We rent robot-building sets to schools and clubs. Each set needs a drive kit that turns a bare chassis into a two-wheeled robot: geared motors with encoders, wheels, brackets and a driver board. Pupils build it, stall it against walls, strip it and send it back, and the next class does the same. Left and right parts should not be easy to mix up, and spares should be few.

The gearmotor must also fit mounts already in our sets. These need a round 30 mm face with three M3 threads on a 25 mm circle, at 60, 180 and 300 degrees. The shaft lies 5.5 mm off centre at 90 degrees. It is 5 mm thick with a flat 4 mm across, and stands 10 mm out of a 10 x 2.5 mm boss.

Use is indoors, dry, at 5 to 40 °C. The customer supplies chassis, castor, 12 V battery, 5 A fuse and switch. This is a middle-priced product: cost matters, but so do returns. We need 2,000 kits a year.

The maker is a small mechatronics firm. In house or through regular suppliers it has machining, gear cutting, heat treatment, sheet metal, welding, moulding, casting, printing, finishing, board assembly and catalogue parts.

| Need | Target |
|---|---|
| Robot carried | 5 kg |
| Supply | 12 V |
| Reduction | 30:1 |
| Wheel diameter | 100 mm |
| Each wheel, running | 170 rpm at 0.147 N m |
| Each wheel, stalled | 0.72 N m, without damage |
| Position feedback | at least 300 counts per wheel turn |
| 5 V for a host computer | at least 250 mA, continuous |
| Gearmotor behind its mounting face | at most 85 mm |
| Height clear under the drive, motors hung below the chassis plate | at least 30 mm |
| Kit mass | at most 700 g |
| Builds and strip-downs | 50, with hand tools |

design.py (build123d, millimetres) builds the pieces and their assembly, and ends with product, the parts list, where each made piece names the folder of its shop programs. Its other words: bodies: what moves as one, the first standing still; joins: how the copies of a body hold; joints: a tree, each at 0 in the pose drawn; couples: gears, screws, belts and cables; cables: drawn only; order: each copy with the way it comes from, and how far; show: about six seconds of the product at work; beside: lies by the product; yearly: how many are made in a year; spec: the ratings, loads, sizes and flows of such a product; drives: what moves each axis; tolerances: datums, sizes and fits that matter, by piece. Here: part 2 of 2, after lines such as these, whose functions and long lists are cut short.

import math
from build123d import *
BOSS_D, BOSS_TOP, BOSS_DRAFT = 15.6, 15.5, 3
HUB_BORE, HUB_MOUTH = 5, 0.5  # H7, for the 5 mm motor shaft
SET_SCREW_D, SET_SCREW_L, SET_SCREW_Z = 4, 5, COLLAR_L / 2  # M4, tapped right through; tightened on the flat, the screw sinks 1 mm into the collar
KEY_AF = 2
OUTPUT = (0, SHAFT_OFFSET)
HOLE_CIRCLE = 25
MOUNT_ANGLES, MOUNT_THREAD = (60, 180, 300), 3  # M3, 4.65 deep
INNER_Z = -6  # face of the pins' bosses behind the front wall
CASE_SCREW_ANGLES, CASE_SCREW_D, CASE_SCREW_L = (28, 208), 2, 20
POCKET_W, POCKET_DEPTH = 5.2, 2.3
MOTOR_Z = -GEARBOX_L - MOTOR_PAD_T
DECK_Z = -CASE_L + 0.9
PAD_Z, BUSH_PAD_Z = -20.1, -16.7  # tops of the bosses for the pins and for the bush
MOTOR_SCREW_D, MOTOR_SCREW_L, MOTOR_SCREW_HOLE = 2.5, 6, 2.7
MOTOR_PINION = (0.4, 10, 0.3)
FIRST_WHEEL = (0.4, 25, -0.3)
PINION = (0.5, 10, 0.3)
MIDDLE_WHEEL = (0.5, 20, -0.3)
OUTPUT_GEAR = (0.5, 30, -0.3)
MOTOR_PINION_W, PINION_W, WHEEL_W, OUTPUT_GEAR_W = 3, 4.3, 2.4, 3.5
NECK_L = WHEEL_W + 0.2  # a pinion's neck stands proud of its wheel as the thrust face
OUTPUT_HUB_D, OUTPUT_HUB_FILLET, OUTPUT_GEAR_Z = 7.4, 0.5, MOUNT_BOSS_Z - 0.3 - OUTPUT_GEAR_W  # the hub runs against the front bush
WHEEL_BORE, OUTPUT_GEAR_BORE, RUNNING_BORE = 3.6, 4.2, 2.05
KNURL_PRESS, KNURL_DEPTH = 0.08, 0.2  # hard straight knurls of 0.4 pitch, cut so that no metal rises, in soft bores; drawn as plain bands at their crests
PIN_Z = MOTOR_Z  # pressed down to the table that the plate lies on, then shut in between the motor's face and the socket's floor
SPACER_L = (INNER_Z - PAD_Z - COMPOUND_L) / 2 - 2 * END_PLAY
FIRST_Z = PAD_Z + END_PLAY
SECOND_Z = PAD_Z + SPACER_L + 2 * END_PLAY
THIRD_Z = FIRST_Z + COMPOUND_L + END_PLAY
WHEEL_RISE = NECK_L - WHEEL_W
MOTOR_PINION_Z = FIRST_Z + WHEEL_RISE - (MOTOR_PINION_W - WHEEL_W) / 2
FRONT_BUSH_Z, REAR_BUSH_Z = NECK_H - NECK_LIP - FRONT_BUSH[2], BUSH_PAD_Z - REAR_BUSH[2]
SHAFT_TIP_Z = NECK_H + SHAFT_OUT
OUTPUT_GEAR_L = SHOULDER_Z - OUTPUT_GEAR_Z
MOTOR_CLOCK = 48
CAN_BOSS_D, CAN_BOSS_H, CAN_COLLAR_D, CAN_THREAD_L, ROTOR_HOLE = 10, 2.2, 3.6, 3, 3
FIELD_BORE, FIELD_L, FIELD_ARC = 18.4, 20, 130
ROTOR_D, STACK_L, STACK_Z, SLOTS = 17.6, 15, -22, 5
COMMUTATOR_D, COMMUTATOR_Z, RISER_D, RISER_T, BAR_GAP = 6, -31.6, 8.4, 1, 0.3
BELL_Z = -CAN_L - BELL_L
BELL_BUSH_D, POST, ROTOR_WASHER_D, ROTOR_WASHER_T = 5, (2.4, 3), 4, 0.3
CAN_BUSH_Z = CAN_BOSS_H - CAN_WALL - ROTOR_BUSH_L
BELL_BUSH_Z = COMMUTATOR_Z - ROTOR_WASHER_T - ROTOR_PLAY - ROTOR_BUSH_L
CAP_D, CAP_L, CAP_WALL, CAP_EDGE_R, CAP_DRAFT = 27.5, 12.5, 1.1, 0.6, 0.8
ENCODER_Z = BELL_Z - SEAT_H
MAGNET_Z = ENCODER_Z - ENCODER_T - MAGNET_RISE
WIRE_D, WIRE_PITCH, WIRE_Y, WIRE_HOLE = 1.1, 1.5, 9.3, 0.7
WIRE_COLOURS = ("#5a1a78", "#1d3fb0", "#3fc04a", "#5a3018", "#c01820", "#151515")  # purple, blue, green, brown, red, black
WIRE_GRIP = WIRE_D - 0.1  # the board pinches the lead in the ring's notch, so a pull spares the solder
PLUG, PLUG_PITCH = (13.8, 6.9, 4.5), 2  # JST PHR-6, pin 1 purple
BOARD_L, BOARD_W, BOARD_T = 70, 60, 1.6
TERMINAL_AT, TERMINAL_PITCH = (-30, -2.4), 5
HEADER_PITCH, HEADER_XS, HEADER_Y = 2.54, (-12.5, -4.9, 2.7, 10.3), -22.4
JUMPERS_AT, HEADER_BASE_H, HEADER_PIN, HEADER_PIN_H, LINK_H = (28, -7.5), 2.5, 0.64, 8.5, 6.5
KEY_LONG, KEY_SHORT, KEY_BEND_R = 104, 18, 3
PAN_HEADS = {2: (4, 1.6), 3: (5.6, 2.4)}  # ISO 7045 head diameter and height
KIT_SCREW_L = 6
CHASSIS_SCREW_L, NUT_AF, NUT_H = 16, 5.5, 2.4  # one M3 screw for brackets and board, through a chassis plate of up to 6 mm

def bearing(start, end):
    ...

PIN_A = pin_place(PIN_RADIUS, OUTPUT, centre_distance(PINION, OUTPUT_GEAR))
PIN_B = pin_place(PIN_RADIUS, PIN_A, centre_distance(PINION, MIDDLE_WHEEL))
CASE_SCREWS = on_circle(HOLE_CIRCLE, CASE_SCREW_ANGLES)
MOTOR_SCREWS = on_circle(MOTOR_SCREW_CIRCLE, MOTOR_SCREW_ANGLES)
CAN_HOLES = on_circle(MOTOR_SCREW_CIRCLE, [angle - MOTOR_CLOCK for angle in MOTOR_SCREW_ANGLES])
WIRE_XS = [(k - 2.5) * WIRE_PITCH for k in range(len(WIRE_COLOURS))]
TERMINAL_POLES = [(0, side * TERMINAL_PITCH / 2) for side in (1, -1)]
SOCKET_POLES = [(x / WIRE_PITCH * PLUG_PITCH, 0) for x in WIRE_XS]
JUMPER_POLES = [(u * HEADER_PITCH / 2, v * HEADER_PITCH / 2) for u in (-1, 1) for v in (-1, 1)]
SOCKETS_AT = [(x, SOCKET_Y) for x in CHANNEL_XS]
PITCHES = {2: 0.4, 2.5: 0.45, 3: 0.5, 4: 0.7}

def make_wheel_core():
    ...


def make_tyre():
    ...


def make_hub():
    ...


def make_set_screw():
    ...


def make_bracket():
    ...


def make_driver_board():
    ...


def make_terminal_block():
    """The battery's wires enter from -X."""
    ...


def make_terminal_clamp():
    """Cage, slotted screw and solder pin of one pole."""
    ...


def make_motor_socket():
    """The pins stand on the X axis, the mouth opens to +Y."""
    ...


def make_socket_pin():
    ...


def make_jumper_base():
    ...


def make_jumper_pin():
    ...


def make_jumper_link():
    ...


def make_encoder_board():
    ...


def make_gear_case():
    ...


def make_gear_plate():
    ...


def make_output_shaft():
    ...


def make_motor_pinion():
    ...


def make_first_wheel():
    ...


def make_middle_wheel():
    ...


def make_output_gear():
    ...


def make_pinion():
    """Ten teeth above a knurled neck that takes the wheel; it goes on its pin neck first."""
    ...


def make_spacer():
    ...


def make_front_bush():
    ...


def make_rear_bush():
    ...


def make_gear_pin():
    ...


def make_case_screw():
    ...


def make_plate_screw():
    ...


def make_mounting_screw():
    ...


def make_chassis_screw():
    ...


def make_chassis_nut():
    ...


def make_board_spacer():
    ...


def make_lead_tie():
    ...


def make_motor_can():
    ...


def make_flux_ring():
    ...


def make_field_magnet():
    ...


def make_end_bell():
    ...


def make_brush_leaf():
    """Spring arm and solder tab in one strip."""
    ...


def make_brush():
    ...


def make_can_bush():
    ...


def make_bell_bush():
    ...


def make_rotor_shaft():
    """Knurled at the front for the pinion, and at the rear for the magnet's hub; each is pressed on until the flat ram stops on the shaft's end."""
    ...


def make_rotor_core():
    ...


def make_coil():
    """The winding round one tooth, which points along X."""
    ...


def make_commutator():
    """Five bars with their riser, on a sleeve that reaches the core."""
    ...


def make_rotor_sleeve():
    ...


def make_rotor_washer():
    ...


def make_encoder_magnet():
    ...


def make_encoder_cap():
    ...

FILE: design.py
def make_plug():
    """The wires enter at y = 0, the socket's pins from +Y; the key is on top and pin 1 at -X."""
    length, depth, height = PLUG
    with BuildPart() as plug:
        Box(length - 1.6, depth, height - 1, align=(Align.CENTER, Align.MIN, Align.MIN))
        Box(length, 1, height, align=(Align.CENTER, Align.MIN, Align.MIN))
        with Locations((0, 0, height - 1)):
            Box(length - 6, depth - 2, 0.7, align=(Align.CENTER, Align.MIN, Align.MIN))  # polarising key
        for y, size, reach in ((0, 1.4, 3), (depth, 0.7, -3)):
            with BuildSketch(Plane.XZ.offset(-y)):
                with Locations((0, (height - 1) / 2)):
                    with GridLocations(PLUG_PITCH, 0, len(WIRE_COLOURS), 1):
                        Rectangle(size, size)
            extrude(amount=-reach, mode=Mode.SUBTRACT)
    return plug.part


def make_hex_key():
    """The long arm runs to -X, the short one to -Y."""
    with BuildPart() as key:
        with BuildLine():
            FilletPolyline((1 - KEY_LONG, 0), (0, 0), (0, 1 - KEY_SHORT), radius=KEY_BEND_R)
        with BuildSketch(Plane.YZ.offset(1 - KEY_LONG)):
            RegularPolygon(KEY_AF / 2, 6, major_radius=False)
        sweep()
    return key.part


# ---------------------------------------------------------------- where the pieces lie


def tilted(toward, angle):
    """Leans the Z axis by an angle toward a compass direction."""
    return Rot(0, 0, toward) * Rot(0, angle, 0) * Rot(0, 0, -toward)


def lying(x, y, z, heading, droop, roll=0):
    """On its side: +Z points along the heading and rises by the droop of the far end."""
    return Pos(x, y, z) * Rot(0, 0, heading + 90) * Rot(90 - droop, 0, 0) * Rot(0, 0, roll)


def toward(place, z, other, teeth=None):
    """A gear at this place with a tooth, or with a gap if its teeth are given, toward the other."""
    return Pos(*place, z) * Rot(0, 0, bearing(place, other) + (180 / teeth if teeth else 0))


WHEELS = [Pos(-102.4, -8.8, 14.25) * tilted(75, 1.8) * Rot(0, 0, 45), Pos(-33.9, 21.3, 27.65) * tilted(27.3, 20.05) * Rot(0, 0, 202)]
BRACKETS = [Pos(-73, -55.4) * Rot(0, 0, 45.7), Pos(54.6, 53.4) * Rot(0, 0, -66)]
GEARMOTORS = [lying(59.7, -18, 15.56, -130, 1.5, 50), lying(92.8, -25.9, 15.56, -127.6, 1.5, 37)]
FLAT_ANGLES = (-35, -2)
BOARD = Pos(55.6, -59.3, 1.76) * Rot(0, 0, -28.8) * Rot(1, 0, 0)
KEY = Pos(4.5, -10.2, KEY_AF / 2) * Rot(0, 0, 66.2)
PLUGS = [Pos(x, y, PLUG[2]) * Rot(0, 0, 24) * Rot(0, 180, 0) for x, y in ((48, 85.5), (55, 70.4))]
STANDING_SCREWS = [(2.9, -50.6), (15.3, -29.8)]
LYING_SCREWS = [(12.7, -34.6, 175), (6.8, -34.8, -15), (9.2, -40.3, 7), (8, -46.1, 105)]
CHASSIS_SCREWS = [lying(x, -45 - 7 * row, 2.8, 0, 4.75) for x in (123, 145) for row in range(6)]
CHASSIS_NUTS = [Pos(109 + 7 * k, y) for y in (-88, -95) for k in range(6)]
BOARD_SPACERS = [Pos(109 + 7 * k, -102) for k in range(4)]
LEAD_TIES = [Pos(80, y) for y in (-113, -125)]
# stations of each lead between cap and plug: middle, direction, step from wire to wire
LEAD_WAYS = [
    [((78, 45, 11.5), (-9, 4, 0), (-0.5, -0.7, -0.75)), ((63, 54, 10.5), (-8, 6, -1), (-0.6, -0.85, -0.45)), ((53.4, 72, 7), (-3, 9, -2), (-1.3, -0.5, 0))],
    [((101, 50, 6), (-8, 5, -4), (-0.3, -0.45, -1)), ((82, 56, 3), (-9, 2, 0), (-0.2, -1.1, -0.3)), ((66, 61, 2.6), (-8, 4, 0), (-0.6, -1, 0))],
]
GREEN_ARCH = (4, 3)

HUBS = [wheel * Pos(0, 0, BOSS_TOP) for wheel in WHEELS]
SHAFTS = [unit * Pos(*OUTPUT) * Rot(0, 0, angle) for unit, angle in zip(GEARMOTORS, FLAT_ANGLES)]
MOTORS = [unit * Pos(0, 0, MOTOR_Z) * Rot(0, 0, MOTOR_CLOCK) for unit in GEARMOTORS]
SCREWS = [Pos(x, y, PAN_HEADS[MOUNT_THREAD][1]) * Rot(180, 0, 0) for x, y in STANDING_SCREWS] + [lying(x, y, 2.74, heading, 13) for x, y, heading in LYING_SCREWS]
TERMINALS, SOCKETS, JUMPERS = ([BOARD * Pos(*place, BOARD_T) for place in places] for places in ([TERMINAL_AT], SOCKETS_AT, [JUMPERS_AT]))
HALF_TURNS = [Rot(0, 0, 0), Rot(0, 0, 180)]


def each(frames, piece, *places):
    return [frame * place * piece for frame in frames for place in places or [Location()]]


if __name__ == "__main__":
    assembly = Compound(children=[
        *each(GEARMOTORS, make_gear_case()),  # Gear case
        *each(GEARMOTORS, make_gear_plate()),  # Gear plate
        *each(GEARMOTORS, make_case_screw(), *[Pos(*place, -POCKET_DEPTH) for place in CASE_SCREWS]),  # Case screw
        *each(GEARMOTORS, make_plate_screw(), *[Pos(*place, DECK_Z) for place in MOTOR_SCREWS]),  # Plate screw
        *each(GEARMOTORS, make_front_bush(), Pos(*OUTPUT, FRONT_BUSH_Z)),  # Front bush
        *each(GEARMOTORS, make_rear_bush(), Pos(*OUTPUT, REAR_BUSH_Z)),  # Rear bush
        *each(GEARMOTORS, make_gear_pin(), Pos(*PIN_A, PIN_Z), Pos(*PIN_B, PIN_Z)),  # Gear pin
        *each(GEARMOTORS, make_spacer(), Pos(*PIN_B, PAD_Z), Pos(*PIN_B, INNER_Z - SPACER_L)),  # Spacer
        *each(GEARMOTORS, make_motor_pinion(), toward((0, 0), MOTOR_PINION_Z + MOTOR_PINION_W, PIN_A) * Rot(180, 0, 0)),  # Motor pinion
        *each(GEARMOTORS, make_first_wheel(), toward(PIN_A, FIRST_Z + WHEEL_RISE, (0, 0), FIRST_WHEEL[1])),  # First wheel
        *each(GEARMOTORS, make_middle_wheel(), toward(PIN_B, SECOND_Z + WHEEL_RISE, PIN_A, MIDDLE_WHEEL[1]), toward(PIN_A, THIRD_Z + WHEEL_RISE, PIN_B, MIDDLE_WHEEL[1])),  # Middle wheel
        *each(GEARMOTORS, make_pinion(), toward(PIN_A, FIRST_Z, PIN_B), toward(PIN_B, SECOND_Z, PIN_A), toward(PIN_A, THIRD_Z, OUTPUT)),  # Pinion
        *each(GEARMOTORS, make_output_gear(), toward(OUTPUT, OUTPUT_GEAR_Z, PIN_A, OUTPUT_GEAR[1])),  # Output gear
        *each(SHAFTS, make_output_shaft()),  # Output shaft
        *each(MOTORS, make_motor_can()),  # Motor can
        *each(MOTORS, make_flux_ring()),  # Flux ring
        *each(MOTORS, make_field_magnet(), *[turn * Rot(0, 0, 90 - FIELD_ARC / 2) for turn in HALF_TURNS]),  # Field magnet
        *each(MOTORS, make_can_bush(), Pos(0, 0, CAN_BUSH_Z)),  # Can bush
        *each(MOTORS, make_end_bell()),  # End bell
        *each(MOTORS, make_bell_bush(), Pos(0, 0, BELL_BUSH_Z)),  # Bell bush
        *each(MOTORS, make_brush_leaf(), *HALF_TURNS),  # Brush leaf
        *each(MOTORS, make_brush(), *HALF_TURNS),  # Brush
        *each(MOTORS, make_rotor_shaft()),  # Rotor shaft
        *each(MOTORS, make_rotor_core()),  # Rotor core
        *each(MOTORS, make_coil(), *PolarLocations(0, SLOTS)),  # Coil
        *each(MOTORS, make_commutator()),  # Commutator
        *each(MOTORS, make_rotor_sleeve(), Pos(0, 0, STACK_Z + STACK_L)),  # Rotor sleeve
        *each(MOTORS, make_rotor_washer(), Pos(0, 0, COMMUTATOR_Z - ROTOR_WASHER_T)),  # Rotor washer
        *each(MOTORS, make_encoder_board(), Pos(0, 0, ENCODER_Z) * Rot(0, 180, 0)),  # Encoder board
        *each(MOTORS, make_encoder_magnet(), Pos(0, 0, MAGNET_Z)),  # Encoder magnet
        *each(MOTORS, make_encoder_cap(), Pos(0, 0, BELL_Z) * Rot(0, 180, 0)),  # Encoder cap
        *each(PLUGS, make_plug()),  # Plug
        *each(WHEELS, make_wheel_core()),  # Wheel core
        *each(WHEELS, make_tyre()),  # Tyre
        *each(HUBS, make_hub()),  # Hub
        *each(HUBS, make_set_screw(), Pos(HUB_BORE / 2 + SET_SCREW_L, 0, SET_SCREW_Z) * Rot(0, 90, 0)),  # Set screw
        *each(BRACKETS, make_bracket()),  # Bracket
        BOARD * make_driver_board(),  # Driver board-1
        *each(TERMINALS, make_terminal_block()),  # Terminal block
        *each(TERMINALS, make_terminal_clamp(), *Locations(*TERMINAL_POLES)),  # Terminal clamp
        *each(SOCKETS, make_motor_socket()),  # Motor socket
        *each(SOCKETS, make_socket_pin(), *Locations(*SOCKET_POLES)),  # Socket pin
        *each(JUMPERS, make_jumper_base()),  # Jumper base
        *each(JUMPERS, make_jumper_pin(), *Locations(*JUMPER_POLES)),  # Jumper pin
        *each(JUMPERS, make_jumper_link(), *[Pos(side * HEADER_PITCH / 2, 0, HEADER_BASE_H) for side in (-1, 1)]),  # Jumper link
        *each(SCREWS, make_mounting_screw()),  # Mounting screw
        *each(CHASSIS_SCREWS, make_chassis_screw()),  # Chassis screw
        *each(CHASSIS_NUTS, make_chassis_nut()),  # Chassis nut
        *each(BOARD_SPACERS, make_board_spacer()),  # Board spacer
        *each(LEAD_TIES, make_lead_tie()),  # Lead tie
        KEY * make_hex_key(),  # Hex key-1
    ])


# ---------------------------------------------------------------- how it works and goes together

SIDES = ("left", "right")
RATED_RPM, RATED_TORQUE, STALL_TORQUE = 170, 0.147, 0.72  # at the wheel, N m; 216 rpm unloaded
MOTOR = "DC motor size 385, 12 V 6 W, 6500 rpm, 2.5 A stalled, with flux ring, knurled double shaft and encoder seat"
TERMINAL_UNIT, SOCKET_UNIT, HEADER_UNIT = "screw terminal, 2 poles, 5 mm, 16 A", "socket JST S6B-PH-K", "pin header 2x2, 2.54 mm"
# the motor's parts: copies in one motor, material, finish, grams
STATOR_PARTS = {
    "Motor can": (1, "steel DC01", "zinc steel", 26), "Flux ring": (1, "steel DC01", "zinc steel", 6.7),
    "Field magnet": (2, "ferrite", "#2c2c2e plastic", 8.7), "Can bush": (1, "sintered bronze", "bronze", 1),
    "End bell": (1, "PA6-GF30", "#e9e6d0 plastic", 2.5), "Bell bush": (1, "sintered bronze", "bronze", 0.3),
    "Brush leaf": (2, "phosphor bronze", "brass", 0.13), "Brush": (2, "carbon", "#3a3632 plastic", 0.07),
}
ROTOR_PARTS = {
    "Rotor shaft": (1, "stainless steel 420", "stainless steel", 1.4), "Rotor core": (1, "electrical steel M400-50A", "steel", 14),
    "Coil": (SLOTS, "copper", "copper", 1.7), "Commutator": (1, "copper", "copper", 1.1),
    "Rotor sleeve": (1, "brass C360", "brass", 0.3), "Rotor washer": (1, "PTFE", "white plastic", 0.01),
}


def point(frame, x=0, y=0, z=0):
    return [round(v, 3) for v in (frame * Pos(x, y, z)).position]


def way(frame, x=0, y=0, z=0):
    return [round(v, 5) for v in (frame * Pos(x, y, z)).position - frame.position]


def copies(name, unit, count=1):
    return [f"{name}-{unit * count + k + 1}" for k in range(count)]


def parts_of(table, unit):
    return [copy for name, (count, *_) in table.items() for copy in copies(name, unit, count)]


def gears_of(unit):
    """Wheel and pinion of the first, second and third gear."""
    return list(zip(copies("First wheel", unit) + copies("Middle wheel", unit, 2), copies("Pinion", unit, 3)))


def bodies_of(unit):
    side, n, (first, second, third) = SIDES[unit], unit + 1, gears_of(unit)
    return {
        f"{side} shaft": [f"Output shaft-{n}", f"Output gear-{n}"],
        f"{side} third gear": list(third), f"{side} second gear": list(second), f"{side} first gear": list(first),
        f"{side} rotor": parts_of(ROTOR_PARTS, unit) + [f"Motor pinion-{n}", f"Encoder magnet-{n}"],
    }


def joints_of(unit):
    side, frame = SIDES[unit], GEARMOTORS[unit]
    axes = [("wheel", "shaft", OUTPUT, 0), ("third gear", "third gear", PIN_A, THIRD_Z + NECK_L), ("second gear", "second gear", PIN_B, SECOND_Z + NECK_L),
            ("first gear", "first gear", PIN_A, FIRST_Z + NECK_L), ("rotor", "rotor", (0, 0), MOTOR_Z)]
    return [{"name": f"{side} {name}", "type": "hinge", "on": "frame", "moves": f"{side} {body}", "at": point(frame, *place, z), "axis": way(frame, z=1)}
            for name, body, place, z in axes]


def couples_of(unit):
    side, n, (first, second, third) = SIDES[unit], unit + 1, gears_of(unit)
    stages = [("third gear", "wheel", OUTPUT_GEAR[1] / PINION[1], third[1], f"Output gear-{n}"),
              ("second gear", "third gear", MIDDLE_WHEEL[1] / PINION[1], second[1], third[0]),
              ("first gear", "second gear", MIDDLE_WHEEL[1] / PINION[1], first[1], second[0]),
              ("rotor", "first gear", FIRST_WHEEL[1] / MOTOR_PINION[1], f"Motor pinion-{n}", first[0])]
    return [{"follows": f"{side} {fast}", "drive": f"{side} {slow}", "ratio": -ratio, "between": [pinion, wheel]} for fast, slow, ratio, pinion, wheel in stages]


def joins_of(unit):
    n = unit + 1
    pressed = [("Front bush", "Gear case"), ("Rear bush", "Gear plate"), ("Output gear", "Output shaft"), ("Motor pinion", "Rotor shaft"),
               ("Encoder magnet", "Rotor shaft"), ("Hub", "Wheel core")]
    return [*[[f"{a}-{n}", f"{b}-{n}", "press"] for a, b in pressed],
            *[[pin, f"Gear plate-{n}", "press"] for pin in copies("Gear pin", unit, 2)],
            *[[wheel, pinion, "press"] for wheel, pinion in gears_of(unit)],
            *[[f"Encoder board-{n}", leaf, "solder"] for leaf in copies("Brush leaf", unit, 2)],
            [f"Encoder cap-{n}", f"End bell-{n}", "snap"],
            [f"Tyre-{n}", f"Wheel core-{n}", "overmould"]]


def lead_of(unit):
    motor, plug, wires = MOTORS[unit], PLUGS[unit], []
    for k, (x, colour) in enumerate(zip(WIRE_XS, WIRE_COLOURS)):
        rank, out = x / WIRE_PITCH, way(motor, y=1)
        stations = [[point(motor, -x, y, ENCODER_Z + WIRE_GRIP / 2), out] for y in (WIRE_Y, CAP_D / 2 + 1)]
        for place, (middle, direction, step) in enumerate(LEAD_WAYS[unit]):
            arch = GREEN_ARCH[place] if (unit, k) == (0, 2) and place < len(GREEN_ARCH) else 0
            stations.append([list(Vector(middle) + Vector(step) * rank + Vector(0, 0.6 * arch, arch)), list(Vector(direction).normalized())])
        stations.append([point(plug, rank * PLUG_PITCH, 1, (PLUG[2] - 1) / 2), way(plug, y=1)])
        wires.append({"d": WIRE_D, "finish": f"{colour} plastic", "through": [["frame", *station] for station in stations]})
    return wires


def gearmotor_order(unit):
    side, n, (first, second, third) = SIDES[unit], unit + 1, gears_of(unit)
    front, rear = way(GEARMOTORS[unit], z=1), way(GEARMOTORS[unit], z=-1)
    spacers = copies("Spacer", unit, 2)

    def put(names, travel, source=front):
        return {"put": names if isinstance(names, list) else [names], "from": source, "travel": travel}

    def pressed(group, base, *steps):
        return {"group": f"{side} {group}", "steps": [{"put": [base]}, *steps]}

    return [
        pressed("plate", f"Gear plate-{n}", put(f"Rear bush-{n}", 8), put(copies("Gear pin", unit, 2), 8)),
        *[pressed(name, wheel, put(pinion, 6)) for name, (wheel, pinion) in (("first", first), ("second", second), ("third", third))],
        pressed("output", f"Output gear-{n}", put(f"Output shaft-{n}", 20)),
        pressed("case", f"Gear case-{n}", put(f"Front bush-{n}", 28, rear)),
        {"group": f"{side} gearmotor", "steps": [
            {"put": parts_of(STATOR_PARTS, unit) + parts_of(ROTOR_PARTS, unit)},
            # pinion and magnet go on the bare motor, while the shaft's other end can stand on the anvil
            put(f"Motor pinion-{n}", 8), put(f"Encoder board-{n}", 10, rear), put(f"Encoder magnet-{n}", 8, rear), put(f"Encoder cap-{n}", 14, rear),
            put(f"@{side} plate", 12), put(copies("Plate screw", unit, 2), 26),
            put(f"@{side} first", 20), put(spacers[0], 20), put(f"@{side} second", 20), put(f"@{side} third", 20), put(spacers[1], 20), put(f"@{side} output", 22),
            put(f"@{side} case", 38), put(copies("Case screw", unit, 2), 38)]},
    ]

def wheel_order(unit):
    n, wheel = unit + 1, WHEELS[unit]
    return {"group": f"{SIDES[unit]} wheel", "steps": [
        {"put": [f"Wheel core-{n}"]},
        {"put": [f"Tyre-{n}"], "in_place": "poured"},  # injected over the core
        {"put": [f"Hub-{n}"], "from": way(wheel, z=1), "travel": 26},
        {"put": [f"Set screw-{n}"], "from": way(wheel, x=1), "travel": 8}]}


def board_order():
    return {"group": "driver", "steps": [{"put": ["Driver board-1"]}, *[{"put": names, "from": way(BOARD, z=1), "travel": 16} for names in BOARD_PARTS]]}


def laid(*names):
    return {"put": list(names), "from": [0, 0, 1], "travel": 70}


UNITS = range(len(SIDES))
LOOSE_SCREWS = copies("Mounting screw", 0, len(SCREWS))
FIXINGS = [*copies("Chassis screw", 0, len(CHASSIS_SCREWS)), *copies("Chassis nut", 0, len(CHASSIS_NUTS)),
           *copies("Board spacer", 0, len(BOARD_SPACERS)), *copies("Lead tie", 0, len(LEAD_TIES))]
TERMINAL_CLAMPS, JUMPER_PINS = copies("Terminal clamp", 0, len(TERMINAL_POLES)), copies("Jumper pin", 0, len(JUMPER_POLES))
SOCKET_PINS = copies("Socket pin", 0, len(SOCKETS) * len(SOCKET_POLES))
BOARD_PARTS = [["Terminal block-1", *TERMINAL_CLAMPS], *[[f"Motor socket-{unit + 1}", *copies("Socket pin", unit, len(SOCKET_POLES))] for unit in UNITS],
               ["Jumper base-1", *JUMPER_PINS], ["Jumper link-1"], ["Jumper link-2"]]

product = {
    "name": "12 V robot drive system",
    "yearly": 2000,
    "pieces": {
        "Gear case": {"folder": "gear_case", "material": "zinc", "finish": "zinc"},
        "Gear plate": {"folder": "gear_plate", "material": "zinc", "finish": "zinc"},
        "Output shaft": {"folder": "output_shaft", "material": "stainless steel 420", "finish": "stainless steel"},
        "Output gear": {"folder": "output_gear", "material": "free-cutting steel 11SMnPb30", "finish": "steel"},
        "Middle wheel": {"folder": "middle_wheel", "material": "free-cutting steel 11SMnPb30", "finish": "steel"},
        "First wheel": {"folder": "first_wheel", "material": "alloy steel 42CrMo4", "finish": "steel"},
        "Pinion": {"folder": "pinion", "material": "case-hardening steel 16MnCr5", "finish": "steel"},
        "Motor pinion": {"folder": "motor_pinion", "material": "brass C360", "finish": "brass"},
        "Spacer": {"folder": "spacer", "material": "brass C360", "finish": "brass"},
        "Encoder board": {"folder": "encoder_board", "material": "FR4", "finish": "green plastic"},
        "Encoder cap": {"folder": "encoder_cap", "material": "PP", "finish": "#262322 plastic"},
        "Wheel core": {"folder": "wheel_core", "material": "PP", "finish": "#c9c6c6 plastic"},
        "Tyre": {"folder": "tyre", "material": "TPE", "finish": "#6f716f rubber"},
        "Hub": {"folder": "hub", "material": "aluminium 6061-T6", "finish": "aluminium"},
        "Bracket": {"folder": "bracket", "material": "aluminium 5052-H32", "finish": "#0a229c paint"},
        "Driver board": {"folder": "driver_board", "material": "FR4", "finish": "#12853c plastic"},
        **{name: {"bought": MOTOR, "material": material, "finish": finish, "grams": grams} for name, (_, material, finish, grams) in (STATOR_PARTS | ROTOR_PARTS).items()},
        "Front bush": {"bought": "oil-filled bush 5x8x5", "material": "sintered bronze", "finish": "bronze", "grams": 1},
        "Rear bush": {"bought": "oil-filled bush 2x4x4", "material": "sintered bronze", "finish": "bronze", "grams": 0.25},
        "Gear pin": {"bought": "hardened ground oversize dowel pin 2.01x22", "material": "bearing steel 100Cr6", "finish": "steel", "grams": 0.55},
        "Encoder magnet": {"bought": "encoder disc 14 mm, six poles, on a nylon hub for a 2 mm shaft", "material": "bonded ferrite", "finish": "#2c2c2e plastic", "grams": 1.4},
        "Plug": {"bought": "plug JST PHR-6 with crimp contacts", "material": "PA6", "finish": "#f1efe6 plastic", "grams": 0.5},
        "Terminal block": {"bought": TERMINAL_UNIT, "material": "PA6 V0", "finish": "#62b068 plastic", "grams": 1},
        "Terminal clamp": {"bought": TERMINAL_UNIT, "material": "brass C260", "finish": "nickel", "grams": 0.8},
        "Motor socket": {"bought": SOCKET_UNIT, "material": "PA6 V0", "finish": "#f1efe6 plastic", "grams": 0.25},
        "Socket pin": {"bought": SOCKET_UNIT, "material": "brass C260", "finish": "tin", "grams": 0.02},
        "Jumper base": {"bought": HEADER_UNIT, "material": "PBT-GF30 V0", "finish": "black plastic", "grams": 0.1},
        "Jumper pin": {"bought": HEADER_UNIT, "material": "brass C260", "finish": "gold", "grams": 0.04},
        "Jumper link": {"bought": "jumper link, 2.54 mm", "material": "PBT-GF30 V0", "finish": "black plastic", "grams": 0.15},
        "Case screw": {"bought": f"ISO7045 M{CASE_SCREW_D}x{CASE_SCREW_L}", "finish": "nickel"},
        "Plate screw": {"bought": f"ISO10642 M{MOTOR_SCREW_D}x{MOTOR_SCREW_L}", "finish": "zinc steel"},
        "Mounting screw": {"bought": f"ISO7045 M{MOUNT_THREAD}x{KIT_SCREW_L}", "finish": "zinc steel"},
        "Chassis screw": {"bought": f"ISO7045 M{MOUNT_THREAD}x{CHASSIS_SCREW_L}", "finish": "zinc steel"},
        "Chassis nut": {"bought": f"ISO4032 M{MOUNT_THREAD}", "finish": "zinc steel"},
        "Board spacer": {"bought": "plain nylon spacer for M3, 6 mm outside, 5 mm long", "material": "PA6", "finish": "white plastic", "grams": 0.12},
        "Lead tie": {"bought": "hook-and-loop strap, back to back, 130x10", "material": "PA6", "finish": "black plastic", "grams": 1},
        "Set screw": {"bought": f"ISO4026 M{SET_SCREW_D}x{SET_SCREW_L}", "finish": "stainless steel"},
        "Hex key": {"bought": "hex key 2 mm, long arm", "material": "alloy steel 42CrMo4", "finish": "blackened steel", "grams": 3.2},
    },
    # the kit has no chassis: "frame" is all that lies still, and each "wheel" joint turns the shaft that the builder puts a wheel on
    "bodies": {"frame": ["Gear case-1", "Gear case-2"], **bodies_of(0), **bodies_of(1)},
    "joins": [
        *[join for unit in UNITS for join in joins_of(unit)],
        *[[pin, "Driver board-1", "solder"] for pin in TERMINAL_CLAMPS + SOCKET_PINS + JUMPER_PINS],
        *[[f"Jumper link-{k // 2 + 1}", pin, "press"] for k, pin in enumerate(JUMPER_PINS)],  # held by their spring contacts
        ["Wheel core-2", "Tyre-1", "rests"],
    ],
    "joints": [joint for unit in UNITS for joint in joints_of(unit)],
    "couples": [couple for unit in UNITS for couple in couples_of(unit)],
    "drives": [{"joint": f"{SIDES[unit]} wheel", "by": [f"Motor can-{unit + 1}", f"Rotor core-{unit + 1}"], "rated": RATED_TORQUE, "peak": STALL_TORQUE, "speed": 6 * RATED_RPM, "brake": False} for unit in UNITS],
    # Rails
    #   12 V, 6 A peak: the builder's battery, 5 A fuse and switch -> screw terminal -> blocking MOSFET -> both bridges, the regulator, and the Hall sensors (20 mA)
    #   that MOSFET, P-channel, 0.01 ohm at most, its gate clamped by a zener, blocks a reversed battery; a suppressor diode behind it takes spikes
    #   5 V, 300 mA for the host and 1 A briefly: three diodes and a 1.5 A regulator on the driver board, from 10 V up -> controller, pull-ups and the four host headers
    # Each gearmotor has one lead of six wires, about 90 mm long, with a keyed plug for its socket on the driver board; as sold it is unplugged
    #   motor, 2.5 A stalled on a stiff 12 V, 2.4 A through the board: one gate driver, four MOSFETs and a 0.15 ohm shunt, limited to 2.8 A -> red and black
    #   encoder supply, 12 V: brown and green; Hall A and B, open collector: blue and purple -> controller inputs with 4k7 to 5 V
    # The kit has no brake, fan, fuse or stop button. The bridges brake by shorting the motor, carry the stall current, and report current and faults
    # to the controller; its firmware, which is no part of this design, cuts a stalled motor to spare its winding, and stops both after 2 s without a command
    "cables": [wire for unit in UNITS for wire in lead_of(unit)],
    # the gears are greased before the case goes on; plate, case and set screws are set with threadlocker; lead and plug go in with the encoder board
    "order": [
        *gearmotor_order(0), *gearmotor_order(1), wheel_order(0), wheel_order(1), board_order(),
        laid("Bracket-1", "Bracket-2"), laid("@driver"), laid("@left gearmotor"), laid("@right gearmotor"), laid("Plug-1", "Plug-2"),
        laid("@left wheel"), laid("@right wheel"), laid("Hex key-1"), *[laid(screw) for screw in LOOSE_SCREWS], laid(*FIXINGS),
    ],
    "beside": ["Bracket-1", "Bracket-2", "Hex key-1", *LOOSE_SCREWS, *FIXINGS, "Driver board-1", *[copy for part in BOARD_PARTS for copy in part]],
    "show": [
        {"move": {"left wheel": 720, "right wheel": -720}, "seconds": 2.5},
        {"move": {"left wheel": 1080, "right wheel": -360}, "seconds": 1.5},
        {"move": {"left wheel": 360, "right wheel": 360}, "seconds": 2},
    ],
    # the knurls, across their crests and after hardening
    "tolerances": {
        "Pinion": {"features": [{"at": [(WHEEL_BORE + KNURL_PRESS) / 2, 0, NECK_L / 2], "size": "h9"}]},
        "Output shaft": {"features": [{"at": [(OUTPUT_GEAR_BORE + KNURL_PRESS) / 2, 0, OUTPUT_GEAR_Z + OUTPUT_GEAR_L / 2], "size": "h9"}]},
    },
    # half of a 5 kg robot, 25 N at the middle of the tyre, bends the shaft as 55 N at its tip does
    "spec": {"grams": 620, "volts": 12, "mates": [[f"Gear case-{unit + 1}", f"PCD {HOLE_CIRCLE}"] for unit in UNITS], "loads": [
        *[{"joint": f"{side} wheel", "newton_metres": STALL_TORQUE} for side in SIDES],
        *[{"on": f"Output shaft-{unit + 1}", "newtons": 55, "way": [0, 0, -1], "at": point(SHAFTS[unit], z=SHAFT_TIP_Z)} for unit in UNITS]]},
}
product["pieces"]["Motor can"]["threads"] = [
    {"male": False, "d": MOTOR_SCREW_D, "pitch": PITCHES[MOTOR_SCREW_D], "from": [x, y, 0], "to": [x, y, -CAN_THREAD_L]} for x, y in CAN_HOLES]
